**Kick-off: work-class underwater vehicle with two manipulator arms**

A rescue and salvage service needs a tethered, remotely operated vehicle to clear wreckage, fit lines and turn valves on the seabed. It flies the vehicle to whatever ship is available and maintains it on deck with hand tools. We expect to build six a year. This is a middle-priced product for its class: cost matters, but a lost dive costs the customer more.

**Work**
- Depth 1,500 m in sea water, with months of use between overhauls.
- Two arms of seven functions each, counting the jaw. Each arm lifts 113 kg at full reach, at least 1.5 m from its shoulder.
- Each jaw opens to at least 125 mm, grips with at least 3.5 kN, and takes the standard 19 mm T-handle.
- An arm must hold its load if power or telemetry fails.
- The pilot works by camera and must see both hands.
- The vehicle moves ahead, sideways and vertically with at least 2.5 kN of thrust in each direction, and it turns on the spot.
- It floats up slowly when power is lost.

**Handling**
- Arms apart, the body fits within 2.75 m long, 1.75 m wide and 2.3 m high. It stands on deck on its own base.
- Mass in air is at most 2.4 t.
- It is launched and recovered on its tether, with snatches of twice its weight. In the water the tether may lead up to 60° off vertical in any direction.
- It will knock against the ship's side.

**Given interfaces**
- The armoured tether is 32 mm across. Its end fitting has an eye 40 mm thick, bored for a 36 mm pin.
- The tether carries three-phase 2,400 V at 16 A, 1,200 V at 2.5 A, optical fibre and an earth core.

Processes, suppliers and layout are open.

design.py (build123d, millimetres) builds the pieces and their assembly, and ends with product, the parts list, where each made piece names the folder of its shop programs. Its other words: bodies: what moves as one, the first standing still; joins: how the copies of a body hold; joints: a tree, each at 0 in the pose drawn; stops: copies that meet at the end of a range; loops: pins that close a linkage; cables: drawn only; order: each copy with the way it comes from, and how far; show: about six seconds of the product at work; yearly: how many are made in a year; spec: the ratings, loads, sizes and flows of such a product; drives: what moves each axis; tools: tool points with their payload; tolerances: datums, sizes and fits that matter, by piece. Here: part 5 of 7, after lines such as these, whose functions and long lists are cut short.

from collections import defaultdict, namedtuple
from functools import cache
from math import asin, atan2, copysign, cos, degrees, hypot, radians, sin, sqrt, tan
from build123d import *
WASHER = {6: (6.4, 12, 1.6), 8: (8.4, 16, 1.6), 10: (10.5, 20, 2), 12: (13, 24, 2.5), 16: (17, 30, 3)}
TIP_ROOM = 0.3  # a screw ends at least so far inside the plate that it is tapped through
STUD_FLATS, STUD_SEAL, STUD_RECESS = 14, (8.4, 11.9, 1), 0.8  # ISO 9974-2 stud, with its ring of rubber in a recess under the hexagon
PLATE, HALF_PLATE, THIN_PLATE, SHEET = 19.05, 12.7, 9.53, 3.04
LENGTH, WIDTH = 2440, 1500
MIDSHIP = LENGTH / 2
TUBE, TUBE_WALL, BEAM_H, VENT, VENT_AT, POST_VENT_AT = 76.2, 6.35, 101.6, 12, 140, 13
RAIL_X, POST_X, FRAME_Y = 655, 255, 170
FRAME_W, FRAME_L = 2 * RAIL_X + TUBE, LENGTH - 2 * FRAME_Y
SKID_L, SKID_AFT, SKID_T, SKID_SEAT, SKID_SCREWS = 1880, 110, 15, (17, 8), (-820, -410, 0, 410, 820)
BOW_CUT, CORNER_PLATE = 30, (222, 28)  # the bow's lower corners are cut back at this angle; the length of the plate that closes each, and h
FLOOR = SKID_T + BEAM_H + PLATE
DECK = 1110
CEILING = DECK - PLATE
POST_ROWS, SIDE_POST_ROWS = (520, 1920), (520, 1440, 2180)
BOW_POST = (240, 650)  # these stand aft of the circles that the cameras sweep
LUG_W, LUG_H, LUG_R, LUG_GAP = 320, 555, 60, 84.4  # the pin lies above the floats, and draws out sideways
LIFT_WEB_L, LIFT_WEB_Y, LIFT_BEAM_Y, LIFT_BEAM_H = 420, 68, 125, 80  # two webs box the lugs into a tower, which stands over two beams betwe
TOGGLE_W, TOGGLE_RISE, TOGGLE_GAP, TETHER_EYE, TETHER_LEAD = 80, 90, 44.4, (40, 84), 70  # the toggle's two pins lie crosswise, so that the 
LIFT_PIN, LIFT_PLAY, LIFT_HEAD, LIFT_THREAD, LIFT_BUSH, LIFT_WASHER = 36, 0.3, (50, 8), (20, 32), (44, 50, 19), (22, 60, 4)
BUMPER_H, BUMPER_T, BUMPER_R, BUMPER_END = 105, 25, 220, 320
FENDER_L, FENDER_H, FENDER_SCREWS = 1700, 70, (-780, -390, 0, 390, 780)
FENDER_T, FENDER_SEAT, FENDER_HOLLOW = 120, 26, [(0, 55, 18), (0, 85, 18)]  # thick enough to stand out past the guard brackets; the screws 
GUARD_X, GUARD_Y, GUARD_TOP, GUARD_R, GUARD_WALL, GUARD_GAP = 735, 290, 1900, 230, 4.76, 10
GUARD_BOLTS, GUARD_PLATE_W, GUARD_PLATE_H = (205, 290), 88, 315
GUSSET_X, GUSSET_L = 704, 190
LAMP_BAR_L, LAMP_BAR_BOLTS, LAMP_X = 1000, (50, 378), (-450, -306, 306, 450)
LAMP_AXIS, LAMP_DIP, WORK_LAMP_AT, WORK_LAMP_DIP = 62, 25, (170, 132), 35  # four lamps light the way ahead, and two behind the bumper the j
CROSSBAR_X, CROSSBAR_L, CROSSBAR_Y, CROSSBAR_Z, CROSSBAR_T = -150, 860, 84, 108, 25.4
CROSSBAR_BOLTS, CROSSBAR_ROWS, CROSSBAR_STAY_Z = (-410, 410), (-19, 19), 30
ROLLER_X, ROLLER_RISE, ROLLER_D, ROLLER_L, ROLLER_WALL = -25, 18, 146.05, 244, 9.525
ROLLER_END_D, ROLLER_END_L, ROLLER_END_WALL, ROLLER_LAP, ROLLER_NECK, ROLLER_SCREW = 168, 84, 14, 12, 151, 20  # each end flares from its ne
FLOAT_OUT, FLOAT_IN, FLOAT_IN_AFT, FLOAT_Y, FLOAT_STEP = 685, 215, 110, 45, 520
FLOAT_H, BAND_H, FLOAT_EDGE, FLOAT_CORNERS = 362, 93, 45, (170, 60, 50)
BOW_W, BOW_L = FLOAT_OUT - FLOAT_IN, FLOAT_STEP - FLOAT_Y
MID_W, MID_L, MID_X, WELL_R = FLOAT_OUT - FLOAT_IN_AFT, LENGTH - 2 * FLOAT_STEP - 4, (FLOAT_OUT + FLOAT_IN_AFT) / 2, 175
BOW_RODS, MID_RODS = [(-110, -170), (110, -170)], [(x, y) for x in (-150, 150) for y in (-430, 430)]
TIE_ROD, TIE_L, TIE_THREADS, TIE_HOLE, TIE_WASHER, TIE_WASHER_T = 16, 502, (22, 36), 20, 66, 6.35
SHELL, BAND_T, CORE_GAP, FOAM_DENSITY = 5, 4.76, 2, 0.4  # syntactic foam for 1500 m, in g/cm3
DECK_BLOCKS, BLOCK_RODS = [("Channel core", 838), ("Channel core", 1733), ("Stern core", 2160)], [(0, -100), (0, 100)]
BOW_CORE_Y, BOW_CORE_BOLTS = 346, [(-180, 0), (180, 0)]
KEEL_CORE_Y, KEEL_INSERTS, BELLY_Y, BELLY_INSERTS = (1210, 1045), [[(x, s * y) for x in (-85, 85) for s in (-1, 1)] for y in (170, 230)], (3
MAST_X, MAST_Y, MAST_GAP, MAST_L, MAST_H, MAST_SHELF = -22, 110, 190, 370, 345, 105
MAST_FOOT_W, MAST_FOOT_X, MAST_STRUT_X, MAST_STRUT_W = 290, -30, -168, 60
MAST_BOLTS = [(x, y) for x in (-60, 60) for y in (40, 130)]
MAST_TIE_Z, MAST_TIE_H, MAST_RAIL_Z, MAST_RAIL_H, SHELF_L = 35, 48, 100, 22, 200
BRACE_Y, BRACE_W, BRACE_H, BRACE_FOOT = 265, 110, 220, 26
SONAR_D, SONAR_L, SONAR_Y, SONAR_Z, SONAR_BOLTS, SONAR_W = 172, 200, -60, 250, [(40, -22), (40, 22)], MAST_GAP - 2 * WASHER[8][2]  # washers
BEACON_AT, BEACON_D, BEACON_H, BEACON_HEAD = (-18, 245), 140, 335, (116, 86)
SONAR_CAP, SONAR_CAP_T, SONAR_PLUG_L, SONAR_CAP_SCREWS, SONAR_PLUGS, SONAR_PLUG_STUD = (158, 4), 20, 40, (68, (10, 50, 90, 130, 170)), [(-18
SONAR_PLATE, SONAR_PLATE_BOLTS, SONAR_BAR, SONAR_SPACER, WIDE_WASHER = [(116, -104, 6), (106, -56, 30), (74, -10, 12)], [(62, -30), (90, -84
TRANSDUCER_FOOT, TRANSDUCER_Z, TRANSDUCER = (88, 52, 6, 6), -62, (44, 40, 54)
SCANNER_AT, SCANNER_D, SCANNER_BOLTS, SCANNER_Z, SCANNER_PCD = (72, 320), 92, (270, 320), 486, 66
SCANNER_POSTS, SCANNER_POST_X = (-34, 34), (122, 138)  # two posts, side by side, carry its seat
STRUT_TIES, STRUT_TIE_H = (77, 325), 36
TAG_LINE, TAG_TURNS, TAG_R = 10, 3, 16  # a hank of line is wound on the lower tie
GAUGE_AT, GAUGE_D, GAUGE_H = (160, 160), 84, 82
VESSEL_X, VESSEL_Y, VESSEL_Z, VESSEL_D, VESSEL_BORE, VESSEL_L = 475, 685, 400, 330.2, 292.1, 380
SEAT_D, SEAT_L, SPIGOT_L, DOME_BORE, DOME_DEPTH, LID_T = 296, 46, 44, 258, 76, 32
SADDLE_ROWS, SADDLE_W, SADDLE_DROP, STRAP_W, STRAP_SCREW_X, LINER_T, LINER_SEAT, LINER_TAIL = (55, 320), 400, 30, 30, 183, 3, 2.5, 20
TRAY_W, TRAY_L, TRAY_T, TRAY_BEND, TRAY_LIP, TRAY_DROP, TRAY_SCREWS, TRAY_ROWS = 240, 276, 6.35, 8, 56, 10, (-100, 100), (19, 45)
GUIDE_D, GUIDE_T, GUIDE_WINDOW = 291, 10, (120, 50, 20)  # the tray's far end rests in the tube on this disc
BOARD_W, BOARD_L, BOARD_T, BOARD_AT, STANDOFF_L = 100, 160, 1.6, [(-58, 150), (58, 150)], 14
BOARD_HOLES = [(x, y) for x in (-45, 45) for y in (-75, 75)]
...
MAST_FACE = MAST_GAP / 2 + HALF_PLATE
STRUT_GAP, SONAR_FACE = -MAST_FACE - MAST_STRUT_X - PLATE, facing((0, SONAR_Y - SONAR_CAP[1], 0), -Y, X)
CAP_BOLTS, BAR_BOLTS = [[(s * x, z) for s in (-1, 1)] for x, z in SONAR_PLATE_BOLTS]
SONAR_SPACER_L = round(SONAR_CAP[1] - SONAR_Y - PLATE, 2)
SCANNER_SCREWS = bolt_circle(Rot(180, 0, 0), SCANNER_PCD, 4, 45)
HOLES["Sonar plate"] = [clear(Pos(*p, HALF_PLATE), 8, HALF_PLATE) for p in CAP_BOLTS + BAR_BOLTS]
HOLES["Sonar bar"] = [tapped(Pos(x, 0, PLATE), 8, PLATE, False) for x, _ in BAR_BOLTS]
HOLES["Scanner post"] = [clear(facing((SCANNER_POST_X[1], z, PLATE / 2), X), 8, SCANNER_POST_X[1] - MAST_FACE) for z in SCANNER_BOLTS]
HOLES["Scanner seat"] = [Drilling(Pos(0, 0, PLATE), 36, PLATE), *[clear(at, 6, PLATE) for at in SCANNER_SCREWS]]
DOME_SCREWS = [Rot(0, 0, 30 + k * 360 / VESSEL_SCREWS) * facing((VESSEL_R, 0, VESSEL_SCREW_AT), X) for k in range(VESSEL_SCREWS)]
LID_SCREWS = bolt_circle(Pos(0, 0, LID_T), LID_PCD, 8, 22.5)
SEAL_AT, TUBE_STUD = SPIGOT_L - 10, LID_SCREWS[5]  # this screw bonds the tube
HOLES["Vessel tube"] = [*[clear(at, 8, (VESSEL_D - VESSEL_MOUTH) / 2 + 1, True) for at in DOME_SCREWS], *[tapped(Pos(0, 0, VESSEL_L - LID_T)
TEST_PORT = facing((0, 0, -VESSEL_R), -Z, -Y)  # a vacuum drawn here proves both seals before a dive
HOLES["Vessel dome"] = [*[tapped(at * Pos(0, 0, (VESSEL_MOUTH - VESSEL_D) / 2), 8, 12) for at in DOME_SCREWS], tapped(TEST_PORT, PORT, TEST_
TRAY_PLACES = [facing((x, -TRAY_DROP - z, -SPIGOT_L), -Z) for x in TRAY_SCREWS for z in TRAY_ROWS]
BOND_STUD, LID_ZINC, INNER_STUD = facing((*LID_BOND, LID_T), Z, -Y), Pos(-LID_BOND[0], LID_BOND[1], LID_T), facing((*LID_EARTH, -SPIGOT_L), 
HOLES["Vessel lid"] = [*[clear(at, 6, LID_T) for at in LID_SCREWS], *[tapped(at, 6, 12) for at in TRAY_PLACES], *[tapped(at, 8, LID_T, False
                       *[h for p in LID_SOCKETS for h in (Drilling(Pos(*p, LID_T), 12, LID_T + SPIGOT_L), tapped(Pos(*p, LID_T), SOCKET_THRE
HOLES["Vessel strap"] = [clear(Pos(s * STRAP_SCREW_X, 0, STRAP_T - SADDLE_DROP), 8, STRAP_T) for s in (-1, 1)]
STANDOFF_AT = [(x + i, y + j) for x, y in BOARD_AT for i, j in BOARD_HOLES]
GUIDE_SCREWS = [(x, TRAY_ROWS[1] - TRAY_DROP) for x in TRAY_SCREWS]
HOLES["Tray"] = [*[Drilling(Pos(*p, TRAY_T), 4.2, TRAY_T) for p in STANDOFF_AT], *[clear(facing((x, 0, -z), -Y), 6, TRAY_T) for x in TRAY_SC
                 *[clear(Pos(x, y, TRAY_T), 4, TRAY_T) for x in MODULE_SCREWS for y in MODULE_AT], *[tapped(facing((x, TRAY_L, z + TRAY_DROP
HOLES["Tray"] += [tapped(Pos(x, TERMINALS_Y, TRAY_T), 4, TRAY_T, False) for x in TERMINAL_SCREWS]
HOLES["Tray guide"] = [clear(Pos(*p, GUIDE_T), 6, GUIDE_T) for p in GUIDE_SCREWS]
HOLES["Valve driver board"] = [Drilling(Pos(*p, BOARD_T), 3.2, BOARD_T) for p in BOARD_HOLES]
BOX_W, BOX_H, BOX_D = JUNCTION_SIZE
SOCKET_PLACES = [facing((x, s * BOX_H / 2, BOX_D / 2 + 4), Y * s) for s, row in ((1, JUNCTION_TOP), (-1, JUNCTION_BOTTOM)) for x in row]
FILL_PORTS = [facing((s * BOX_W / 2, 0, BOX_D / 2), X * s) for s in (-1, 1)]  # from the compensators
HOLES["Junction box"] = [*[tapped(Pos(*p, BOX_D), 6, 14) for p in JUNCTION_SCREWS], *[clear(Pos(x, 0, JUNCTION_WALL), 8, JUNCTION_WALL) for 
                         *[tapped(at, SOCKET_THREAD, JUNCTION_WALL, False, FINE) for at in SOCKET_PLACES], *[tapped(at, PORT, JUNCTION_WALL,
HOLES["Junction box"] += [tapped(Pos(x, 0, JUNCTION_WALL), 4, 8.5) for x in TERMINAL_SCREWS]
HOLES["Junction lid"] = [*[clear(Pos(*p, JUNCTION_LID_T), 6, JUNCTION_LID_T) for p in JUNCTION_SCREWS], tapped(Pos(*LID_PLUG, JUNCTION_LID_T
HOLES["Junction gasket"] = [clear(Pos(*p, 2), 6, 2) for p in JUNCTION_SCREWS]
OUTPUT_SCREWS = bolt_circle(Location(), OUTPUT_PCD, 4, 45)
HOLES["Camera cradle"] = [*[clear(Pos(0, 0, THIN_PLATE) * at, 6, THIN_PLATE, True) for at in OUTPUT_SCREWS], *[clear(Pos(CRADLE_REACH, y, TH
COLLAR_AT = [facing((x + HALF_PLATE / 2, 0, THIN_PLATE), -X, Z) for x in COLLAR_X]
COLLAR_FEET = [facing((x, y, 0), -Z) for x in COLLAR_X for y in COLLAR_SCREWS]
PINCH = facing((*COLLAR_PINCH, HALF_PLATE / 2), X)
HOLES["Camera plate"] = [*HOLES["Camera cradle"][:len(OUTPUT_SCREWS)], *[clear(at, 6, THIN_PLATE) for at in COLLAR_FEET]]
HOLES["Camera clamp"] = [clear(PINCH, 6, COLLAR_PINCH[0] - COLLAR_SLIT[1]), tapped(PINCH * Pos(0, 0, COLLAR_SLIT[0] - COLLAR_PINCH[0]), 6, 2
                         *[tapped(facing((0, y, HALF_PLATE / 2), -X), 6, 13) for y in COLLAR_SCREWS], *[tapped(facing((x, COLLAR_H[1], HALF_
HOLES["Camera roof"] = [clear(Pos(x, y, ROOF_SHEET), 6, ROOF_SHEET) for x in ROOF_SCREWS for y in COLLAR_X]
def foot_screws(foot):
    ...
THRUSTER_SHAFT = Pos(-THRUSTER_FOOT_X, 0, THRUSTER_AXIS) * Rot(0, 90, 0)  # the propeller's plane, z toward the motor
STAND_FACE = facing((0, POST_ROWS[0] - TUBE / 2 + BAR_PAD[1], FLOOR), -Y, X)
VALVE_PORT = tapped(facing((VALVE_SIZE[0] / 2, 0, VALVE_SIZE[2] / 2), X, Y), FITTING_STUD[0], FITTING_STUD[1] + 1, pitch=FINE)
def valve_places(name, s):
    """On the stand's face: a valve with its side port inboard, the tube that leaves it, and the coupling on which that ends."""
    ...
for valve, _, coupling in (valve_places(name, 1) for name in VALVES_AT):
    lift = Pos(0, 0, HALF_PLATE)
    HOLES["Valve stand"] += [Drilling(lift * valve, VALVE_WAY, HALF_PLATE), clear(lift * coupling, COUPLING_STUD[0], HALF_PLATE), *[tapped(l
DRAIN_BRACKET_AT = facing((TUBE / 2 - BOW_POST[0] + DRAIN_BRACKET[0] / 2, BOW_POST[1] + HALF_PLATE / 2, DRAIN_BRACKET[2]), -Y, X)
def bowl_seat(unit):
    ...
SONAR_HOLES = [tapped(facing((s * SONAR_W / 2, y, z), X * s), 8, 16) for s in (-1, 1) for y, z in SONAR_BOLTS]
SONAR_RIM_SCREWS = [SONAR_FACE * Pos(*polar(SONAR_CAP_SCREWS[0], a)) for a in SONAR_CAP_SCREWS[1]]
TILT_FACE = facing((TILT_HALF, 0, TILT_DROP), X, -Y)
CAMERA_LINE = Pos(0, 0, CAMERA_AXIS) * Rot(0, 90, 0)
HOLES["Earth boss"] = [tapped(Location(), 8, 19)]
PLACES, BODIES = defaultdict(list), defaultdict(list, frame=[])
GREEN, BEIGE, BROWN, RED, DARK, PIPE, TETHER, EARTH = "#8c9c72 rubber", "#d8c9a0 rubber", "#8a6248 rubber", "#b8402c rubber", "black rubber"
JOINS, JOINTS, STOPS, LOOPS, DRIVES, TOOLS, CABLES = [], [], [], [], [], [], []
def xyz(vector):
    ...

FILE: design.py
class Bench:
    """A sub-assembly: its steps, and the body that its pieces belong to unless another is named."""

    def __init__(self, name, body="frame"):
        self.name, self.body, self.steps = name, body, []

    def place(self, piece, at, body=None):
        PLACES[piece].append(at)
        copy = f"{piece}-{len(PLACES[piece])}"
        BODIES[body or self.body].append(copy)
        return copy

    def step(self, copies, *moves):
        """The moves lead from the copies' place outward."""
        how = {"path": [xyz(m) for m in moves]} if moves[1:] else {"from": xyz(moves[0].normalized()), "travel": round(moves[0].length)} if moves else {}
        self.steps.append({"put": copies, **how})

    def fit(self, piece, at, *moves, body=None, **joins):
        copy = self.place(piece, at, body)
        self.step([copy], *moves)
        JOINS.extend([copy, other, kind] for kind, others in joins.items() for other in ([others] if isinstance(others, str) else others))
        return copy

    def drive(self, piece, places, travel, body=None, press=(), singly=False):
        """Screws, pins and bushes: each goes in along its own axis."""
        batches = defaultdict(list)
        for k, at in enumerate(places):
            batches[k * singly, tuple(round(v, 6) for v in way(at))].append(self.place(piece, at, body))
        for (_, axis), copies in batches.items():
            self.step(copies, Vector(axis) * travel)
            JOINS.extend([copy, other, "press"] for copy in copies for other in ([press] if isinstance(press, str) else press))

    def screws(self, kind, d, length, places, body=None, far=0):
        """Those that lie deep in the frame come one by one, from so far."""
        self.drive(f"{kind} M{d}x{length}", places, far or length + 25, body, singly=far > 0)

    def sealed(self, d, length, places, travel=60):
        """Cap screws through a wall that holds oil, each on a sealing washer."""
        self.drive(f"Sealing washer {d}", [p * Pos(0, 0, -SEAL_WASHERS[d][2]) for p in places], travel)
        self.screws("Cap screw", d, length, places)

    def hose_ends(self, places, travel=20, body=None):
        """Each comes with its seal."""
        for at in places:
            self.step([self.place("Hose end", at, body), self.place("Stud seal", at * Pos(0, 0, (STUD_RECESS - STUD_SEAL[2]) / 2), body)], way(at) * travel)

    def zinc(self, piece, at, kind="Stud anode"):
        self.drive(kind, [at * ZINC_AT[piece]], 20)

    def dowels(self, piece, at, copy, body=None):
        """They are pressed into the piece's first two holes."""
        self.drive("Wrist dowel", [at * h.at * Pos(0, 0, -h.depth) for h in HOLES[piece][:2]], 30, body, press=copy)

    def bond(self, at):
        """A lug under a screw of its own, on bare metal."""
        self.drive("Bond lug", [at], 20)
        self.screws("Cap screw", 6, 12, [at * Pos(0, 0, BOND_LUG[0])])

    def terminals(self, at, travel):
        self.fit("Terminal strip", at, way(at) * travel)
        self.screws("Cap screw", 4, 12, [at * Pos(x, 0, TERMINAL_EAR) for x in TERMINAL_SCREWS])

    def on_washers(self, kind, d, length, places, travel=20, far=0):
        self.drive(f"Washer M{d}", places, travel, singly=far > 0)
        self.screws(kind, d, length, [p * Pos(0, 0, WASHER[d][2]) for p in places], far=far)

    def take(self, group, *moves):
        self.steps.append({"group": group.name, "steps": group.steps})
        self.step(["@" + group.name], *moves)


def joint(name, kind, on, moves, at, axis, limits=None):
    JOINTS.append({"name": name, "type": kind, "on": on, "moves": moves, "at": xyz(at.position), "axis": xyz(way(at, axis)), **({"range": [round(v, 2) for v in limits]} if limits else {})})


def loop(first, second, at, axis=Y, **slot):
    LOOPS.append({"between": [first, second], "at": xyz(at.position), "axis": xyz(way(at, axis)), **slot})


def cable(d, finish, start, end, *stations):
    """Its ends are (body, place with z out of the terminal), and the stations between them (body, point), or (body, axis) in a clamp."""
    points = [start[1].position, *[at.position if isinstance(at, Axis) else at for _, at in stations], end[1].position]
    between = [at.direction if isinstance(at, Axis) else ((c - b).normalized() + (b - a).normalized()).normalized() for (_, at), a, b, c in zip(stations, points, points[1:], points[2:])]
    headings = [way(start[1]), *between, -way(end[1])]
    CABLES.append({"d": d, "finish": finish, "through": [[body, xyz(p), xyz(h)] for (body, _), p, h in zip((start, *stations, end), points, headings)]})


def driven(name, by, rated, peak, speed):
    DRIVES.append({"joint": name, "by": by, "rated": rated, "peak": peak, "speed": speed})


def bolt_down(bench, foot, at, base, base_at, thickness=PLATE):
    """Cap screws through a unit's foot, and their tapped holes in the plate beneath it."""
    places, (_, _, t, d) = [at * p for p in foot_screws(foot)], foot
    bench.screws("Cap screw", d, max(n for n in (16, 20, 25, 30, 35) if n <= t + thickness - TIP_ROOM), places, far=80 if way(at).Z > -0.5 or base == "Lamp bar" else 200 if foot is PAN_FOOT else 330)
    tap_into(base, base_at, [p * Pos(0, 0, -t) for p in places], d, thickness)


def tap_into(base, base_at, places, d, thickness=PLATE):
    for hole in [tapped(base_at.inverse() * p, d, thickness, False) for p in places]:
        if all((hole.at.position - h.at.position).cross(Z).length > 1 for h in HOLES[base]):
            HOLES[base].append(hole)


FLOOR_AT, DECK_AT, ABOUT = Pos(0, 0, FLOOR - PLATE), Pos(0, 0, CEILING), Pos(0, LENGTH) * Rot(0, 0, 180)
KEEL_AT = {s: facing((s * (MID_X - THRUSTER_AXIS - PLATE), MIDSHIP, FLOOR), X * s, Y * s) for s in (-1, 1)}
BAR_AT = facing((0, POST_ROWS[0] - TUBE / 2, JUNCTION_AT[1]), -Y, X)
LIFT_EYE = Pos(0, MIDSHIP, DECK + LUG_H - LUG_R)
EARTH_FACE = Pos(*EARTH_AT, FLOOR + EARTH_BOSS[1]) * Rot(0, 0, -90)
VESSEL_AT = {s: facing((s * VESSEL_X, VESSEL_Y, VESSEL_Z), Y, -X) for s in (-1, 1)}


def weld_frame(shop):
    """TIG fillet welds throughout."""
    low, high = SKID_T + BEAM_H / 2, CEILING - TUBE / 2
    bow = shop.fit("Bow beam", Pos(0, FRAME_Y + TUBE / 2, low))
    rails = [shop.fit(name, Pos(s * RAIL_X, MIDSHIP, low) * Rot(0, 0, s * 90), Z * 150) for s, name in ((-1, "Left bottom rail"), (1, "Bottom rail"))]
    mitres = [Pos(s * MITRE_TIP[0], MITRE_TIP[1], low) * Rot(0, 0, -s * BOW_CUT) * facing((0, CORNER_PLATE[1], 0), X * s, Y) for s in (-1, 1)]
    corners = [shop.fit("Corner plate", at, way(at) * 50, weld=[bow, rail]) for at, rail in zip(mitres, rails)]
    ties = [shop.fit("Bottom tie", Pos(0, y, low), Z * 150, weld=rails) for y in (POST_ROWS[0], MIDSHIP, POST_ROWS[1])]
    stern = shop.fit("Bottom beam", ABOUT * Pos(0, FRAME_Y + TUBE / 2, low), Z * 150, weld=rails)
    floor = shop.fit("Floor plate", FLOOR_AT, Z * 50, weld=[bow, stern, *rails, *corners, *ties])
    shop.fit("Earth boss", EARTH_FACE, Z * 50, weld=floor)
    for x in CROSSBAR_BOLTS:
        shop.fit("Crossbar stay", facing((CROSSBAR_X + x - PLATE / 2, CROSSBAR_Y + CROSSBAR_T / 2, 0), X, Y), -Y * 100, weld=bow)
    outer = {s: [shop.fit("Upright", Pos(s * RAIL_X, y, FLOOR), Z * 950, weld=floor) for y in SIDE_POST_ROWS] for s in (-1, 1)}
    inner = [shop.fit("Upright", Pos(s * POST_X, POST_ROWS[1], FLOOR), Z * 950, weld=floor) for s in (-1, 1)]
    posts = [shop.fit("Bow post", Pos(s * BOW_POST[0], BOW_POST[1], FLOOR), Z * 1000, weld=floor) for s in (-1, 1)]
    shop.fit("Separator bracket", DRAIN_BRACKET_AT, -Y * 500, weld=posts[0])
    keels = [shop.fit("Keel plate", at, Z * 1000, weld=floor) for at in KEEL_AT.values()]
    for s in (-1, 1):
        for y in SADDLE_ROWS:
            shop.fit("Saddle", facing((s * VESSEL_X, VESSEL_Y + y + PLATE / 2, FLOOR), -Y, X), Z * 1000, weld=floor)
    stands = [shop.fit("Valve stand", STAND_FACE * Pos(0, 0, -HALF_PLATE) * handed(s, HALF_PLATE), Z * 400, weld=floor) for s in (-1, 1)]
    pads = [shop.fit("Bar pad", BAR_AT * Pos(x, 0, -BAR_PAD[1]), -Y * 400, weld=stand) for x, stand in zip(CLAMP_AT, stands)]
    shop.fit("Junction bar", BAR_AT, -Y * 400, weld=pads)
    tops = {s: shop.fit("Top rail", Pos(s * RAIL_X, MIDSHIP, high) * Rot(0, 0, s * 90), Z * 150, weld=outer[s]) for s in (-1, 1)}
    beams = [shop.fit("Lift beam", facing((0, MIDSHIP + s * LIFT_BEAM_Y + PLATE / 2, CEILING - LIFT_BEAM_H / 2), -Y, X), Z * 150, weld=keels) for s in (-1, 1)]
    beams += [shop.fit("Top tie", Pos(0, y, high), Z * 150, weld=[*under, *tops.values()]) for y, under in zip(POST_ROWS, ([], inner))]
    deck = shop.fit("Deck plate", DECK_AT, Z * 50, weld=[*tops.values(), *beams, *keels, *posts])
    for end in (Location(), ABOUT):
        shop.fit("Bumper backing", end * Pos(0, 0, DECK - BUMPER_H), way(end, -Y) * 400, weld=deck)
        for s in (-1, 1):
            shop.fit("Corner band", end * Pos(s * (FLOAT_IN + BOW_W / 2), FLOAT_STEP, DECK) * handed(s, BAND_H), Z * 120, weld=deck)
        for x in (FLOAT_IN_AFT, FLOAT_OUT - BAND_T):
            shop.fit("Side band", end * facing((x, MIDSHIP, DECK + BAND_H / 2), X, Y), Z * 120, weld=deck)
    for s in (-1, 1):
        bracket = shop.fit("Guard bracket", facing((s * GUARD_PLATE_X, GUARD_Y + TUBE / 2 + PLATE * (s > 0), DECK), -Y * s, X * s), X * s * 120, weld=[deck, tops[s]])
        shop.fit("Guard gusset", facing((s * GUSSET_X - HALF_PLATE / 2, GUARD_Y + TUBE / 2 + PLATE, DECK), X, Y), X * s * 120, weld=[deck, bracket])
    lugs = [shop.fit("Lift lug", facing((s * LUG_GAP / 2, MIDSHIP, DECK), X * s, Y * s), Z * 600, weld=deck) for s in (-1, 1)]  # both are tacked on a mandrel through their bores
    for end in (Location(), ABOUT):
        shop.fit("Lift web", end * facing((0, MIDSHIP - LIFT_WEB_Y + THIN_PLATE, DECK), -Y, X), way(end, -Y) * 200, weld=[deck, *lugs])
    for s, lug in zip((-1, 1), lugs):
        shop.drive("Lift bush", [LIFT_EYE * facing((s * LUG_GAP / 2, 0, 0), X * -s)], 30, press=lug)
    for s in (-1, 1):
        skid = Pos(s * RAIL_X, MIDSHIP + SKID_AFT, SKID_T) * Rot(0, 0, 90) * Rot(180, 0, 0)
        shop.fit("Skid", skid, X * s * 120)
        seats = [skid * Pos(x, 0, SKID_T - SKID_SEAT[1]) for x in SKID_SCREWS]
        shop.on_washers("Button screw", 6, 16, seats)


def stand(shop, piece, foot, at, *moves):
    copy = shop.fit(piece, at, *moves)
    bolt_down(shop, foot, at, "Floor plate", FLOOR_AT)
    return copy


def hang(shop, piece, foot, point, *moves, x=X, parts=()):
    at = facing((*point, CEILING), -Z, x)
    shop.step([shop.place(name, at) for name in (piece, *parts)], *moves)
    bolt_down(shop, foot, at, "Deck plate", DECK_AT)


def fit_thruster(shop, name, at, base, base_at, *moves):
    body, propeller = shop.place("Thruster", at), shop.place("Propeller", at * THRUSTER_SHAFT, name + " propeller")
    shop.step([body, propeller], *moves)
    bolt_down(shop, THRUSTER_FOOT, at, base, base_at)
    joint(name + " propeller", "hinge", "frame", name + " propeller", at * THRUSTER_SHAFT, Z)
    driven(name + " propeller", [body, propeller], 55, 62, 7200)  # 19 cm3 at 207 bar, 1200 rpm
    THRUSTERS[name] = at


def fit_lateral(shop, name, point, *dodge):
    fit_thruster(shop, name + " lateral", facing((point[0] + THRUSTER_FOOT_X, point[1], CEILING), -Z, X), "Deck plate", DECK_AT, -Z * 90, *dodge, X * 950)


THRUSTERS = {}


def fit_block(shop, name, at, base, base_at, *moves):
    seats = [at * h.at * Pos(0, 0, PLATE) for h in INSERTS[name]]
    shop.fit(name, at, *moves)
    shop.screws("Cap screw", 10, 35, seats, far=330 if name == "Belly core" else 0)
    HOLES[base] += [clear(base_at.inverse() * p, 10, PLATE) for p in seats]


def fit_buried_foam(shop):
    upper, lower = KEEL_CORE_Y
    fit_block(shop, "Upper keel core", facing((0, upper, CEILING), -Z, X), "Deck plate", DECK_AT, -Z * 90, Y * 1500)
    fit_block(shop, "Lower keel core", Pos(0, lower, FLOOR), "Floor plate", FLOOR_AT, Z * 5, Y * 1800)
    for y in BELLY_Y:
        fit_block(shop, "Belly core", facing((0, y, FLOOR - PLATE), -Z, X), "Floor plate", FLOOR_AT, -Z * 130)
    bow = facing((0, BOW_CORE_Y, CEILING), -Z, X)
    shop.fit("Bow core", bow, -Z * 100, -Y * 500)
    shop.on_washers("Bolt", 12, 100, [bow * h.at for h in HOLES["Bow core"]], 130, far=130)
    tap_into("Deck plate", DECK_AT, [bow * Pos(*p) for p in BOW_CORE_BOLTS], 12)


EARTH_STUD = EARTH_FACE * Pos(0, 0, BIMETAL[2])


def fit_earth(shop):
    """A tinned lug on a bimetal washer, on the bare face of a welded boss; resin keeps the sea off all three."""
    shop.fit("Bimetal washer", EARTH_FACE, Z * 30, -X * 500)
    shop.fit("Earth lug", EARTH_STUD, Z * 30, -X * 500)
    shop.on_washers("Cap screw", 8, 20, [EARTH_STUD * Pos(0, 0, EARTH_LUG_T)], 330, far=330)
    resin = shop.place("Earth potting", EARTH_FACE)
    shop.steps.append({"put": [resin], "in_place": "poured"})
    JOINS.append([resin, "Earth boss-1", "glue"])


FRAME_BONDS = {s: facing((s * VESSEL_X, VESSEL_Y + SADDLE_ROWS[1] + PLATE / 2, FLOOR + SADDLE_BOND[1]), Y, -X) for s in (-1, 1)}
KEEL_CLAMPS = [[facing((KEEL_GAP / 2 + PLATE, y, z), X, Z) for y in KEEL_CLAMP_Y] for z in KEEL_CLAMP_Z]
FOAM_CLAMPS = [Pos(0, KEEL_CORE_Y[1], FLOOR) * at for at in CORE_CLAMP_AT]
DECK_CLAMPS = [[facing((s * DECK_CLAMP_X, y, CEILING), -Z, X) for y in DECK_CLAMP_Y] for s in (-1, 1)]
SPLICE_AT = [facing((x, POST_ROWS[0], CEILING - TUBE), -Z, X) for _, x, *_ in SPLICES]


def fit_clamps(shop):
    """The return hoses' clamps, and the frame's ends of the vessels' bonding leads."""
    for clamps, plate in ((sum(KEEL_CLAMPS, []), ("Keel plate", KEEL_AT[1])), (sum(DECK_CLAMPS, []), ("Deck plate", DECK_AT)), (FOAM_CLAMPS, None)):
        feet = [at * Pos(x, 0) for at in clamps for x in HOSE_CLAMP_SCREWS]
        shop.drive("Hose clamp", clamps, 100)
        shop.screws("Cap screw", 6, 50, [p * Pos(0, 0, HOSE_CLAMP[2]) for p in feet], far=150)
        if plate:
            tap_into(*plate, feet, 6)
    for at in FRAME_BONDS.values():
        shop.bond(at)


def fit_valves(shop):
    """Each arm's supply and return can be shut off, and each has a coupling for a tool or for the deck's own pump."""
    for name in VALVES_AT:
        for s in (-1, 1):
            valve, tube, coupling = [STAND_FACE * at for at in valve_places(name, s)]
            unit = Bench(f"valve {len(PLACES['Needle valve']) + 1}")
            unit.step([unit.place("Needle valve", valve), unit.place("Valve handle", valve * Pos(0, 0, VALVE_SIZE[2]))])
            fitting = unit.fit("Tube fitting", valve * VALVE_PORT.at, way(valve, X) * 30)
            unit.fit("Quick coupling", coupling, way(coupling, X) * -40, crimp=unit.fit(name, tube, way(valve, X) * 30, crimp=fitting))
            shop.take(unit, -Y * 500)
            shop.screws("Cap screw", 6, 45, [valve * Pos(*p, VALVE_SIZE[2]) for p in VALVE_SCREWS])
            shop.fit("Lock nut M10", coupling * facing((0, 0, -HALF_PLATE), -Z), Y * 30, Z * 400, -Y * 600)


def fit_drain_units(shop):
    """The wrists' drains pass a separator and a filter."""
    for (name, unit), bowl in zip(DRAIN_UNITS.items(), ("Separator bowl", "Drain filter can")):
        at = facing((DRAIN_X, BOW_POST[1] - HALF_PLATE / 2, unit.z), -Y, X)
        shop.step([shop.place(name, at), shop.place(bowl, at * bowl_seat(unit).at)], -Y * 700)
        bolt_down(shop, DRAIN_FOOT, at, "Separator bracket", DRAIN_BRACKET_AT, HALF_PLATE)

def fit_machinery(shop):
    stand(shop, "Motor compensator", MOTOR_COMPENSATOR_FOOT, Pos(*MOTOR_COMPENSATOR_AT, FLOOR), Y * 400)
    stand(shop, "Power unit", POWER_FOOT, Pos(0, POWER_Y, FLOOR), Y * 1100)
    stand(shop, "Transformer", TRANSFORMER_FOOT, Pos(*TRANSFORMER_AT, FLOOR), -X * 500)
    stand(shop, "Thruster valve pack", PACK_FOOT, Pos(*PACK_AT, FLOOR), X * 500)
    for s, name in ((-1, "left"), (1, "right")):
        fit_thruster(shop, name + " vertical", facing((s * (MID_X - THRUSTER_AXIS), MIDSHIP, VERTICAL_Z - THRUSTER_FOOT_X), X * s, -Z), "Keel plate", KEEL_AT[s], -Z * 175, X * s * 650)
        fit_thruster(shop, name + " axial", facing((s * AXIAL_AT[0], AXIAL_AT[1] - THRUSTER_FOOT_X, CEILING), -Z, -Y), "Deck plate", DECK_AT, -Z * 100, Y * 650)
    fit_lateral(shop, "stern", LATERAL_AT[1])
    for s, at in VESSEL_AT.items():
        shop.take(build_vessel(s, at), Z * 145, Y * 65, X * s * 520)
        for y in SADDLE_ROWS:
            strap = Pos(s * VESSEL_X, VESSEL_Y + y, VESSEL_Z)
            band = Bench(f"strap {len(PLACES['Vessel strap']) + 1}")
            steel = band.fit("Vessel strap", strap)
            band.fit("Strap liner", strap, -Z * 220, glue=steel)
            shop.take(band, Z * 200, X * s * 520)
            shop.screws("Cap screw", 8, 20, [strap * h.at for h in HOLES["Vessel strap"]], far=230)
    hang(shop, "Reservoir", RESERVOIR_FOOT, (0, RESERVOIR_Y), -Z * 100, Y * 500)
    for point in COMPENSATOR_AT:
        hang(shop, "Compensator", COMPENSATOR_FOOT, point, -Z * 90, X * (500 if point[0] > 0 else -500), parts=["Compensator barrel"])
    for point in FILTER_AT:
        hang(shop, "Filter", FILTER_FOOT, point, -Z * 100, -Y * 750)
    for s in (-1, 1):
        hang(shop, "Work lamp", LAMP_FOOT, (s * WORK_LAMP_AT[0], WORK_LAMP_AT[1]), -Z * 100, -Y * 350, x=-X)
    for point in ANODE_AT:
        stand(shop, "Anode", ANODE_FOOT, Pos(*point, FLOOR), X * point[0] / 4)


def build_vessel(s, at):
    name = "left" if s < 0 else "right"
    vessel, chassis, cover, dome = [Bench(f"{name} {group}") for group in ("vessel", "chassis", "lid", "dome")]
    lid, aft = at * Pos(0, 0, VESSEL_L), way(at)
    tray = lid * facing((0, -TRAY_DROP, -SPIGOT_L), Y, X)
    sheet = chassis.fit("Tray", tray)
    chassis.drive("Standoff", [tray * Pos(*p) for p in STANDOFF_AT], -20, press=sheet)
    for y, module in zip(MODULE_AT, ("DC converter", "Multiplexer" if s < 0 else "Gyro compass")):
        chassis.fit(module, tray * Pos(0, y) * Rot(0, 180, 0), -Z * 80)
        chassis.screws("Cap screw", 4, 12, [tray * Pos(x, y, TRAY_T) for x in MODULE_SCREWS])
    for point in BOARD_AT:
        board = tray * Pos(*point, STANDOFF_L)
        chassis.fit("Valve driver board", board, Z * 30)
        chassis.screws("Cap screw", 3, 8, [board * Pos(*p, BOARD_T) for p in BOARD_HOLES])
    chassis.terminals(tray * Pos(0, TERMINALS_Y, TRAY_T), 60)
    cover.fit("Vessel lid", lid)
    cover.drive("Stud anode", [lid * LID_ZINC], 20)
    for stud in (INNER_STUD, BOND_STUD):
        cover.bond(lid * stud)
    chassis.take(cover, aft * 100)
    chassis.screws("Cap screw", 6, 16, [lid * p * Pos(0, 0, TRAY_T) for p in TRAY_PLACES])
    chassis.fit("Vessel seal", lid * Pos(0, 0, -SEAL_AT), -aft * 380)
    guide = lid * Pos(0, 0, -SPIGOT_L - TRAY_L - GUIDE_T)
    chassis.fit("Tray guide", guide, -aft * 30)
    chassis.on_washers("Cap screw", 6, 20, [guide * facing((*p, 0), -Z) for p in GUIDE_SCREWS])
    chassis.drive("Bulkhead socket", [lid * Pos(*p, LID_T) for p in LID_SOCKETS], 30)
    dome.fit("Vessel dome", at)
    dome.fit("Vessel seal", at * Pos(0, 0, SEAL_AT), aft * 30)
    dome.drive("Test port", [at * TEST_PORT], 30)
    vessel.fit("Vessel tube", at)
    vessel.take(dome, -aft * 60)
    vessel.screws("Sunk screw", 8, 25, [at * p * Pos(0, 0, -0.05) for p in DOME_SCREWS])
    vessel.take(chassis, aft * 400)
    vessel.drive("Bond lug", [lid * TUBE_STUD], 20)
    vessel.screws("Cap screw", 6, 45, [lid * p * Pos(0, 0, BOND_LUG[0] * (p is TUBE_STUD)) for p in LID_SCREWS])
    return vessel


BOX_AT = BAR_AT * Pos(JUNCTION_AT[0], 0, HALF_PLATE)


def fit_junction_box(shop):
    feet = [BOX_AT * Pos(x, 0) for x in JUNCTION_FEET]
    shop.fit("Junction box", BOX_AT, -Y * 500)
    shop.sealed(8, 25, [p * Pos(0, 0, JUNCTION_WALL + SEAL_WASHERS[8][2]) for p in feet], 500)
    tap_into("Junction bar", BAR_AT, feet, 8, HALF_PLATE)
    shop.drive("Bulkhead socket", [BOX_AT * p for p in SOCKET_PLACES], 30)
    shop.hose_ends([BOX_AT * p for p in FILL_PORTS])
    shop.terminals(BOX_AT * Pos(0, 0, JUNCTION_WALL), 500)
    shop.fit("Junction gasket", BOX_AT * Pos(0, 0, BOX_D), -Y * 450)
    lid, face = shop.fit("Junction lid", BOX_AT * Pos(0, 0, BOX_D + 1.6), -Y * 450), BOX_AT * Pos(0, 0, BOX_D + 1.6 + JUNCTION_LID_T)
    shop.screws("Cap screw", 6, 20, [face * Pos(*p) for p in JUNCTION_SCREWS])
    shop.drive("Bleed plug", [face * Pos(*LID_PLUG, BLEED - JUNCTION_LID_T)], 20)
    for s in (-1, 1):
        shop.fit("Lid strip", face * Pos(0, s * LID_STRIP_Z), -Y * 450, glue=lid)
    for x in CLAMP_AT:
        clamp = BAR_AT * Pos(x, 0, HALF_PLATE)
        feet = [clamp * Pos(i, j) for i in CLAMP_SCREWS for j in CLAMP_SCREWS]
        shop.fit("Pipe clamp", clamp, -Y * 500)
        shop.screws("Cap screw", 6, 40, [p * Pos(0, 0, CLAMP_SIZE[2]) for p in feet])
        tap_into("Junction bar", BAR_AT, feet, 6, HALF_PLATE)
    for (name, *_), at in zip(SPLICES, SPLICE_AT):
        shop.fit(name, at, -Z * 70, -Y * 600)
        bolt_down(shop, SPLICE_FOOT, at, "Top tie", PLACES["Top tie"][0], TUBE_WALL)


def screw_to_output(shop, cradle, tilt):
    shop.screws("Sunk screw", 6, 16, [cradle * p * Pos(0, 0, THIN_PLATE) for p in OUTPUT_SCREWS], tilt)


def fit_zoom_camera(shop, cradle, tilt):
    """On a flat cradle. Gives the place of its lead."""
    camera = cradle * Pos(CRADLE_REACH, 0, THIN_PLATE)
    shop.fit("Camera cradle", cradle, way(cradle) * 30, -Y * 500, body=tilt)
    screw_to_output(shop, cradle, tilt)
    shop.fit("Small camera", camera, way(cradle, X) * 500, body=tilt)
    shop.screws("Cap screw", 6, 20, [cradle * facing((CRADLE_REACH, y, 0), -Z) for y in CRADLE_SCREWS], tilt)
    return camera * facing((SPOT_AHEAD - SPOT_L, 0, SPOT_D / 2 + 6), -X)


def fit_low_light_camera(shop, cradle, tilt):
    """In two square collars, between a side plate and a roof. Gives the place of its lead."""
    bracket, camera, roof = Bench("camera bracket", tilt), cradle * Pos(0, 0, THIN_PLATE), cradle * facing((0, COLLAR_H[1], THIN_PLATE), Y, Z)
    bracket.fit("Camera plate", cradle)
    collars = [bracket.fit("Camera clamp", cradle * at, way(cradle) * 30) for at in COLLAR_AT]
    bracket.screws("Cap screw", 6, 20, [cradle * at for at in COLLAR_FEET])
    bracket.fit("Camera roof", roof, way(roof) * 30)
    bracket.screws("Cap screw", 6, 16, [roof * h.at for h in HOLES["Camera roof"]])
    shop.take(bracket, way(cradle) * 30, -Y * 500)
    screw_to_output(shop, cradle, tilt)
    unit = [shop.place(piece, camera, tilt) for piece in ("Camera", "Camera port")]
    shop.step(unit, way(cradle, X) * 500)
    shop.screws("Cap screw", 6, 70, [cradle * at * PINCH for at in COLLAR_AT], tilt)
    JOINS.extend([collar, unit[0], "clamp"] for collar in collars)
    return camera * CAMERA_LINE * facing((0, 0, CAMERA_ENDS[0]), -Z)


def fit_pan_and_tilt(shop, s, name, colour, fit_camera):
    base = facing((s * PAN_X, PAN_Y, CEILING), -Z, X * -s)
    housing = base * Rot(0, 0, -PAN_POSE[name])
    output = housing * TILT_FACE * Rot(0, 0, 180 * (s < 0))
    cradle, pan, tilt = output * Pos(0, 0, OUTPUT_T), name + " pan", name + " tilt"
    unit = [shop.place(colour + " pan base", base), shop.place(colour + " pan housing", housing, pan), shop.place("Tilt output", output, tilt)]
    shop.step(unit, -Z * 100, -Y * 500)
    bolt_down(shop, PAN_FOOT, base, "Deck plate", DECK_AT)
    tail = fit_camera(shop, cradle, tilt)
    cable(8, DARK if s > 0 else BROWN, (pan, housing * facing((0, s * PAN_D / 2, PAN_GLAND), Y * s)), (tilt, tail), *[(pan, (housing * Pos(x, s * y, z)).position) for x, y, z in CAMERA_LOOP])
    joint(pan, "hinge", "frame", pan, base, -Z, PAN_RANGE[name])
    JOINTS[-1]["after"] = {name + " shoulder": -40, name + " elbow": 55, name + " pitch": -40}
    STOPS.extend({"joint": pan, "at": end, "between": unit[:2]} for end in PAN_RANGE[name])
    joint(tilt, "hinge", pan, tilt, output, Z * -s, (-90, 90))
    driven(pan, unit[:2], 30, 45, 20)
    driven(tilt, unit[1:], 30, 45, 20)


def handed(s, height):
    """A piece that serves the left side turned over."""
    return Location() if s > 0 else Pos(0, 0, height) * Rot(0, 180, 0)


def fit_float(shop, shell, core, at, rods, turn=Location()):
    rods, roof = [at * Pos(*p) for p in rods], Pos(0, 0, BAND_H + FLOAT_H)
    shop.fit(core, at * turn, Z * 600)
    if shell:
        shop.fit(shell, at * Pos(0, 0, BAND_H), Z * 600)
    tap_into("Deck plate", DECK_AT, rods, TIE_ROD)
    shop.drive("Tie rod", [p * Pos(0, 0, TIE_L - PLATE + 1) for p in rods], TIE_L + 30)
    shop.drive("Float washer", [p * roof for p in rods], 60)
    shop.drive("Lock nut M16", [p * roof * Pos(0, 0, TIE_WASHER_T) for p in rods], 60)


MAST_AT = Pos(MAST_X, MAST_Y, DECK + HALF_PLATE)


def fit_lift(shop):
    """The toggle swings fore and aft in the tower, and the termination from side to side in the toggle."""
    def pin(bench, name, head):
        tail = head * facing((0, 0, -GRIPS[name]), -Z)
        bench.drive(name, [head], 180)
        bench.drive("Lift washer", [tail], 60)
        bench.drive("Lock nut M20x1.5", [tail * Pos(0, 0, LIFT_WASHER[2])], 60)

    swivel, eye = Bench("toggle", "toggle"), LIFT_EYE * Pos(0, 0, TOGGLE_RISE)
    toggle = swivel.fit("Lift toggle", LIFT_EYE)
    swivel.drive("Lift bush", [eye * facing((0, s * TOGGLE_GAP / 2, 0), Y * -s) for s in (-1, 1)], 21, press=toggle)
    swivel.fit("Tether termination", eye, Z * 150, body="termination")
    pin(swivel, "Toggle pin", eye * facing((0, TOGGLE_L / 2, 0), Y))
    shop.take(swivel, Z * 150)
    pin(shop, "Lift pin", LIFT_EYE * facing((LUG_GAP / 2 + PLATE, 0, 0), X))
    for name, on, at, axis in (("toggle", "frame", LIFT_EYE, X), ("termination", "toggle", eye, Y)):
        joint(name, "hinge", on, name, at, axis, (-TETHER_LEAD, TETHER_LEAD))
        JOINTS[-1]["holds_by"] = "load"  # it follows the tether's pull

def fit_topside(shop):
    mast, foot_at, shelf_at = Bench("mast"), MAST_AT * Pos(0, 0, -HALF_PLATE), MAST_AT * Pos(0, MAST_L - SHELF_L / 2, MAST_SHELF)
    foot = mast.fit("Mast foot", foot_at)
    sides = [mast.fit("Mast side", MAST_AT * facing((x, 0, 0), X, Y), Z * 400, weld=foot) for x in (-MAST_GAP / 2 - HALF_PLATE, MAST_GAP / 2)]
    mast.fit("Mast tie", MAST_AT * facing((0, HALF_PLATE + 4, MAST_TIE_Z + MAST_TIE_H / 2), -Y, X), -Y * 60, weld=sides)
    mast.fit("Mast rail", MAST_AT * facing((0, HALF_PLATE + 4, MAST_RAIL_Z + MAST_RAIL_H / 2), -Y, X), -Y * 60, weld=sides)
    mast.fit("Mast brace", MAST_AT * facing((MAST_GAP / 2 + HALF_PLATE, BRACE_Y + HALF_PLATE / 2, 0), -Y, X), X * 150, weld=[foot, sides[1]])
    mast.fit("Mast shelf", shelf_at, Z * 300, weld=sides)
    strut = mast.fit("Mast strut", MAST_AT * facing((MAST_STRUT_X, 0, 0), X, Y), Z * 400, weld=foot)
    ties = [mast.fit("Strut tie", MAST_AT * facing((-MAST_FACE - STRUT_GAP / 2, PLATE + 4, z), -Y, X), -Y * 60, weld=[strut, sides[0]]) for z in STRUT_TIES]
    mast.fit("Sonar bar", MAST_AT * facing((0, 0, SONAR_Z + BAR_BOLTS[0][1]), -Y, X), -Y * 60, weld=sides)
    shop.take(mast, Z * 600)
    shop.screws("Cap screw", 10, 30, [MAST_AT * Pos(*p) for p in MAST_BOLTS])
    tap_into("Deck plate", DECK_AT, [foot_at * Pos(*p) for p in MAST_BOLTS], 10)
    beacon = MAST_AT * Pos(*BEACON_AT, MAST_SHELF + HALF_PLATE)
    shop.fit("Beacon", beacon, Z * 500)
    bolt_down(shop, BEACON_FOOT, beacon, "Mast shelf", shelf_at, HALF_PLATE)
    sonar, scanner = MAST_AT * Pos(0, 0, SONAR_Z), MAST_AT * Pos(*SCANNER_AT)
    can = Bench("sonar")
    can.step([can.place(piece, sonar) for piece in ("Sonar head", "Sonar cap")])
    can.screws("Cap screw", 6, 30, [sonar * at for at in SONAR_RIM_SCREWS])
    can.drive("Sonar plug", [sonar * SONAR_FACE * Pos(*p) for p in SONAR_PLUGS], 30, singly=True)
    shop.take(can, -Y * 350)
    shop.step([shop.place("Washer M8", sonar * h.at) for h in SONAR_HOLES], -Y * 55)
    shop.screws("Cap screw", 8, 25, [sonar * h.at * Pos(0, 0, WASHER[8][2] + HALF_PLATE) for h in SONAR_HOLES])
    face, top = sonar * SONAR_FACE, Pos(0, 0, HALF_PLATE + WIDE_WASHER[2])
    shop.drive("Sonar spacer", [face * Pos(*p, -SONAR_SPACER_L) for p in BAR_BOLTS], 200)
    shop.fit("Sonar plate", face, -Y * 200)
    shop.drive("Wide washer", [face * Pos(*p, HALF_PLATE) for p in CAP_BOLTS + BAR_BOLTS], 100)
    for length, points in ((25, CAP_BOLTS), (80, BAR_BOLTS)):
        shop.screws("Cap screw", 8, length, [face * top * Pos(*p) for p in points])
    transducer = face * Pos(0, TRANSDUCER_Z, HALF_PLATE)
    shop.fit("Sonar transducer", transducer, -Y * 200)
    bolt_down(shop, TRANSDUCER_FOOT, transducer, "Sonar plate", face, HALF_PLATE)
    tower, seat_at = Bench("scanner"), scanner * Pos(0, 0, SCANNER_Z - PLATE)
    seat, posts = tower.fit("Scanner seat", seat_at), [MAST_AT * facing((0, SCANNER_AT[1] + y + PLATE / 2, 0), -Y, X) for y in SCANNER_POSTS]
    for at in posts:
        tower.fit("Scanner post", at, X * 50, weld=seat)
    tower.fit("Scanning sonar", scanner, Z * 80)
    tower.screws("Cap screw", 6, 30, [seat_at * at for at in SCANNER_SCREWS])
    shop.take(tower, Z * 400)
    shop.screws("Cap screw", 8, 40, [at * h.at for at in posts for h in HOLES["Scanner post"]])
    gauge = Pos(*GAUGE_AT, DECK) * Rot(0, 0, 90)
    shop.fit("Depth gauge", gauge, Z * 600)
    bolt_down(shop, GAUGE_FOOT, gauge, "Deck plate", DECK_AT)
    sag = sqrt((TAG_R - TAG_LINE / 2) ** 2 - PLATE ** 2 / 4)
    hank = shop.place("Tag line", MAST_AT * Pos(MAST_STRUT_X + PLATE + TAG_TURNS * TAG_LINE / 2, PLATE / 2 + 4, STRUT_TIES[0] + STRUT_TIE_H / 2 - sag))
    shop.steps.append({"put": [hank], "in_place": "wound"})
    JOINS.append([hank, ties[0], "tie"])
    fit_lift(shop)
    for s in (-1, 1):
        fit_float(shop, "Middle float", "Middle core", Pos(s * MID_X, MIDSHIP, DECK), MID_RODS)
    for core, y in DECK_BLOCKS:
        fit_float(shop, None, core, Pos(0, y, DECK), BLOCK_RODS)
    for end in (Location(), ABOUT):
        for s, name in ((-1, "Left corner float"), (1, "Right corner float")):
            fit_float(shop, name, "Corner core", end * Pos(s * (FLOAT_IN + BOW_W / 2), FLOAT_STEP, DECK), BOW_RODS, handed(s, CORE_H))
        bumper = end * Pos(0, 0, DECK - BUMPER_H)
        rubber = shop.fit("Bumper", bumper, way(end, -Y) * 400)
        shop.drive("Bumper sleeve", [bumper * p * Pos(0, 0, -BUMPER_T) for p in BUMPER_BOLTS], 40, press=rubber)
        shop.on_washers("Button screw", 8, 35, [bumper * p for p in BUMPER_BOLTS])
    for s in (-1, 1):
        fender, guard = facing((s * FRAME_W / 2, MIDSHIP, CEILING - TUBE / 2), X * s, Y), Pos(s * GUARD_X, GUARD_Y, DECK) * Rot(0, 0, 180 * (s < 0))
        rubber = shop.fit("Fender", fender, X * s * 120)
        shop.drive("Bumper sleeve", [fender * Pos(x, 0) for x in FENDER_SCREWS], FENDER_T + 20, press=rubber)
        floors = [fender * Pos(x, 0, BUMPER_T) for x in FENDER_SCREWS]
        shop.drive("Wide washer", floors, FENDER_T)
        shop.screws("Button screw", 8, 35, [p * Pos(0, 0, WIDE_WASHER[2]) for p in floors], far=FENDER_T + 40)
        hoop = Bench(("left" if s < 0 else "right") + " guard")
        hoop.fit("Guard tube", guard)
        hoop.drive("Tube sleeve", [guard * at for at, _ in GUARD_SEATS], 90)
        shop.take(hoop, -Y * 400)
        shop.on_washers("Bolt", 12, 100, [facing((s * GUARD_X, GUARD_Y - TUBE / 2, DECK + z), -Y) for z in GUARD_BOLTS], 300)
    bar = facing((0, GUARD_Y, GUARD_TOP - TUBE / 2), -Z, -X)  # under the tube, clear of a tether that leads forward
    shop.fit("Lamp bar", bar, -Z * 50)
    seats = [bar * Pos(s * x, 0) for s in (-1, 1) for x in LAMP_BAR_BOLTS]
    shop.on_washers("Bolt", 10, 110, [p * facing((0, 0, -TUBE), -Z) for p in seats])
    shop.drive("Lock nut M10", [p * Pos(0, 0, HALF_PLATE) for p in seats], 40)
    for x in LAMP_X:
        lamp = bar * Pos(-x, 0, HALF_PLATE)
        shop.fit("Lamp", lamp, -Z * 50)
        bolt_down(shop, LAMP_FOOT, lamp, "Lamp bar", bar, HALF_PLATE)


def fit_crossbar(shop):
    bar, at = Bench("crossbar"), Pos(CROSSBAR_X, CROSSBAR_Y, CROSSBAR_Z)
    bar.fit("Crossbar", at)
    for s in (-1, 1):
        end = facing((ROLLER_X + s * (ROLLER_L / 2 + ROLLER_END_L), CROSSBAR_Y, CROSSBAR_Z + ROLLER_RISE), X * -s, Y * s)
        bar.fit("Roller end", end, X * s * 600)
        bar.screws("Set screw", 8, ROLLER_SCREW, [end * HOLES["Roller end"][-1].at])
        if s < 0:
            bar.fit("Roller", facing((ROLLER_X - ROLLER_L / 2 - ROLLER_LAP, CROSSBAR_Y, CROSSBAR_Z + ROLLER_RISE), X), X * 600)
    shop.take(bar, -Y * 250)
    shop.screws("Cap screw", 8, 40, [at * h.at for h in HOLES["Crossbar"]])


# ---------------------------------------------------------------- the arms
def gland_ring(ram):
    """The bore of the O-ring round a gland."""
    return ram.bore + MOUTH - 5


def flange_ring(ram):
    """The bore of the O-ring under a gland's flange."""
    return ram.thread - 2.5


def rod_size(ram):
    return "Small" if ram.rod == SMALL.rod else "Large"


def fit_piston(bench, name, body, ram, at):
    """The O-ring is rolled into the relief behind the rod's thread; then the piston, with its seal and wear bands, is screwed over it."""
    head, out = Bench(name + " piston", body), way(at)
    piece = head.fit(ram.size + " piston", at)
    head.fit(ram.size + " piston seal", at * Pos(0, 0, PISTON_SEAL), -out * 25)
    for z, move in zip(PISTON_BANDS, (-20, 20)):
        head.fit(ram.size + " wear band", at * Pos(0, 0, z), out * move)
    bench.fit("Stem seal", at * Pos(0, 0, ram.piston - STEM_SEAT[1] / 2), -out * 30, body=body)
    bench.take(head, -out * 40)
    return piece


def build_cylinder(name, ram, at, reach, sleeve=0):
    """A cylinder whose barrel lies at `at`, with its rod's pin `reach` from there. Gives the bench, the barrel and the piston."""
    size, out, (static, running) = rod_size(ram), way(at), GLAND_SEALS
    cylinder, plunger, nose = Bench(name + " cylinder", name + " barrel"), Bench(name + " plunger", name + " rod"), Bench(name + " gland", name + " barrel")
    back, face = at * Pos(0, 0, reach - ram.length - (CROSSHEAD[0] / 2 if ram is SMALL else EYE_NECK)), at * Pos(0, 0, ram.nose)
    nose.fit(ram.name + " gland", face)
    nose.fit(ram.size + " flange seal", face * Pos(0, 0, -SEA_SEAT[1] / 2), -out * 50)
    nose.fit(ram.size + " gland seal", face * Pos(0, 0, static), -out * 30)
    nose.fit(size + " rod band", face * Pos(0, 0, ROD_BAND_Z), -out * 35)
    nose.fit(size + " rod seal", face * Pos(0, 0, running), out * 30)
    nose.fit(size + " wiper", face * Pos(0, 0, ram.flange - WIPER_DEPTH), out * 30)
    rod = plunger.fit(size + " rod", back)
    plunger.fit("Crosshead" if ram is SMALL else "Rod end", at * Pos(0, 0, reach), out * 70)  # it holds the rod while the piston is tightened
    plunger.take(nose, -out * (ram.length + 30))
    if sleeve:
        plunger.fit("Stroke sleeve", back * Pos(0, 0, ram.piston), -out * 50, press=rod)
    head = fit_piston(plunger, name, name + " rod", ram, back)
    barrel = cylinder.fit(ram.name + " barrel", at)
    if ram is not SMALL:
        cylinder.drive("Trunnion bush", [at * p for p in TRUNNION_SOCKETS], 30, press=barrel)
        cylinder.zinc(ram.name + " barrel", at, "Button anode")
    cylinder.take(plunger, out * (ram.nose - ram.tail))
    travel = (back.position - at.position).dot(out) - ram.floor
    joint(name + " rod", "slide", name + " barrel", name + " rod", at, Z, (-travel, ram.nose - ram.gland - ram.piston - ram.floor - sleeve - travel))
    RAMS[name], PORTS[name] = at, [at * h.at for h in barrel_holes(ram)]
    if ram is not SHORT:
        cylinder.hose_ends(PORTS[name])
    return cylinder, [barrel, head]


RAMS, LINKS, PORTS = {}, {}, {}


def swinging_cylinder(name, on, lever, trunnion, pin, axis, ram=BIG, sleeve=0):
    """A large cylinder between a trunnion on one link and a pin on the next. Its ports face along axis x stroke."""
    stroke = pin.position - trunnion.position
    at = facing(trunnion.position, stroke, axis.cross(stroke))
    joint(name + " barrel", "hinge", on, name + " barrel", at, Y, (-20, 20))
    cylinder, parts = build_cylinder(name, ram, at, stroke.length, sleeve)
    loop(name + " rod", lever, Pos(pin.position) * Location((0, 0, 0), at.orientation))
    return cylinder, parts


def pin_rod_end(bench, at):
    """at: the middle of the fork, with its z toward the pin's head."""
    head, tail = at * Pos(0, 0, EYE_LUG[1]), at * facing((0, 0, -EYE_LUG[1] - 0.2), -Z)
    bench.drive("Rod pin", [head], 130)
    bench.drive("Pin cap", [tail], 8)
    bench.screws("Cap screw", 6, 12, [tail * Pos(0, 0, SHEET)])


def pin_joint(bench, pin, at, body):
    bench.drive(pin, [at], PINS[pin][1] + 20, body)
    bench.drive("Main keeper" if pin == "Main pin" else "Keeper", [at], 20, body)
    bench.screws("Cap screw", 6, 12, [at * Pos(x, 0, KEEPER_T) for x in KEEPER_HOLES[1:]], body)
    bench.screws("Cap screw", 8, 20, [at * Pos(0, 0, KEEPER_T)], body)


def fit_caps(bench, places, body, cap="Trunnion cap"):
    bench.drive(cap, places, STUB_L + 15, body)
    bench.screws("Cap screw", 6, 16, [at * h.at for at in places for h in HOLES["Trunnion cap"]], body)


def wrist_linkage(bench, casting, name, carrier, moved, frame, angle):
    """A small cylinder fixed in the carrier, and the ribbed link that turns its rod's stroke into the crank's swing."""
    crank = Vector(CRANK * sin(radians(angle)), 0, CRANK * cos(radians(angle)))
    top = Vector(crank.X - sqrt(LINK_L ** 2 - (RAM_OFFSET - crank.Z) ** 2), 0, RAM_OFFSET)
    cylinder, parts = build_cylinder(name, SMALL, frame * facing((-RAM_TAIL, 0, RAM_OFFSET), -X, -Z), -top.X - RAM_TAIL)
    BODIES[carrier] += BODIES.pop(name + " barrel")
    JOINTS[-1]["on"] = carrier
    bench.take(cylinder, way(frame) * 150)
    bench.screws("Sunk screw", 8, 20, ram_wall_places(frame, RAM_SCREWS, RAM_SCREW_OFFSET), carrier)
    bench.drive("Thrust dowel", ram_wall_places(frame, RAM_DOWELS, RAM_DOWEL_OFFSET), 40, carrier, press=[casting, parts[0]])
    joint(name + " link", "hinge", name + " rod", name + " link", frame * Pos(top), Y, (-10, 10))
    loop(name + " link", moved, frame * Pos(crank))
    return frame * facing(crank, (top - crank).cross(-Y), top - crank), parts


def fit_link(bench, name, at):
    link = Bench(name + " link", name + " link")
    casting = link.fit("Ribbed link", at)
    link.drive("Link bush", [at * facing((LINK_L, s * LINK_CHEEK[0], 0), -Y * s) for s in (-1, 1)], 30, press=casting)
    link.zinc("Ribbed link", at, "Button anode")
    bench.fit("Crank spacer", at * Rot(90, 0, 0), way(at) * 100, body=name + " link")
    bench.take(link, way(at) * 120)
    pin_joint(bench, "Crank pin", at * CRANK_KEEPER, name + " link")
    bench.drive("Crosshead screw", [at * side((LINK_L, 0), s * (LINK_EYE + 1)) for s in (-1, 1)], 50, name + " rod")
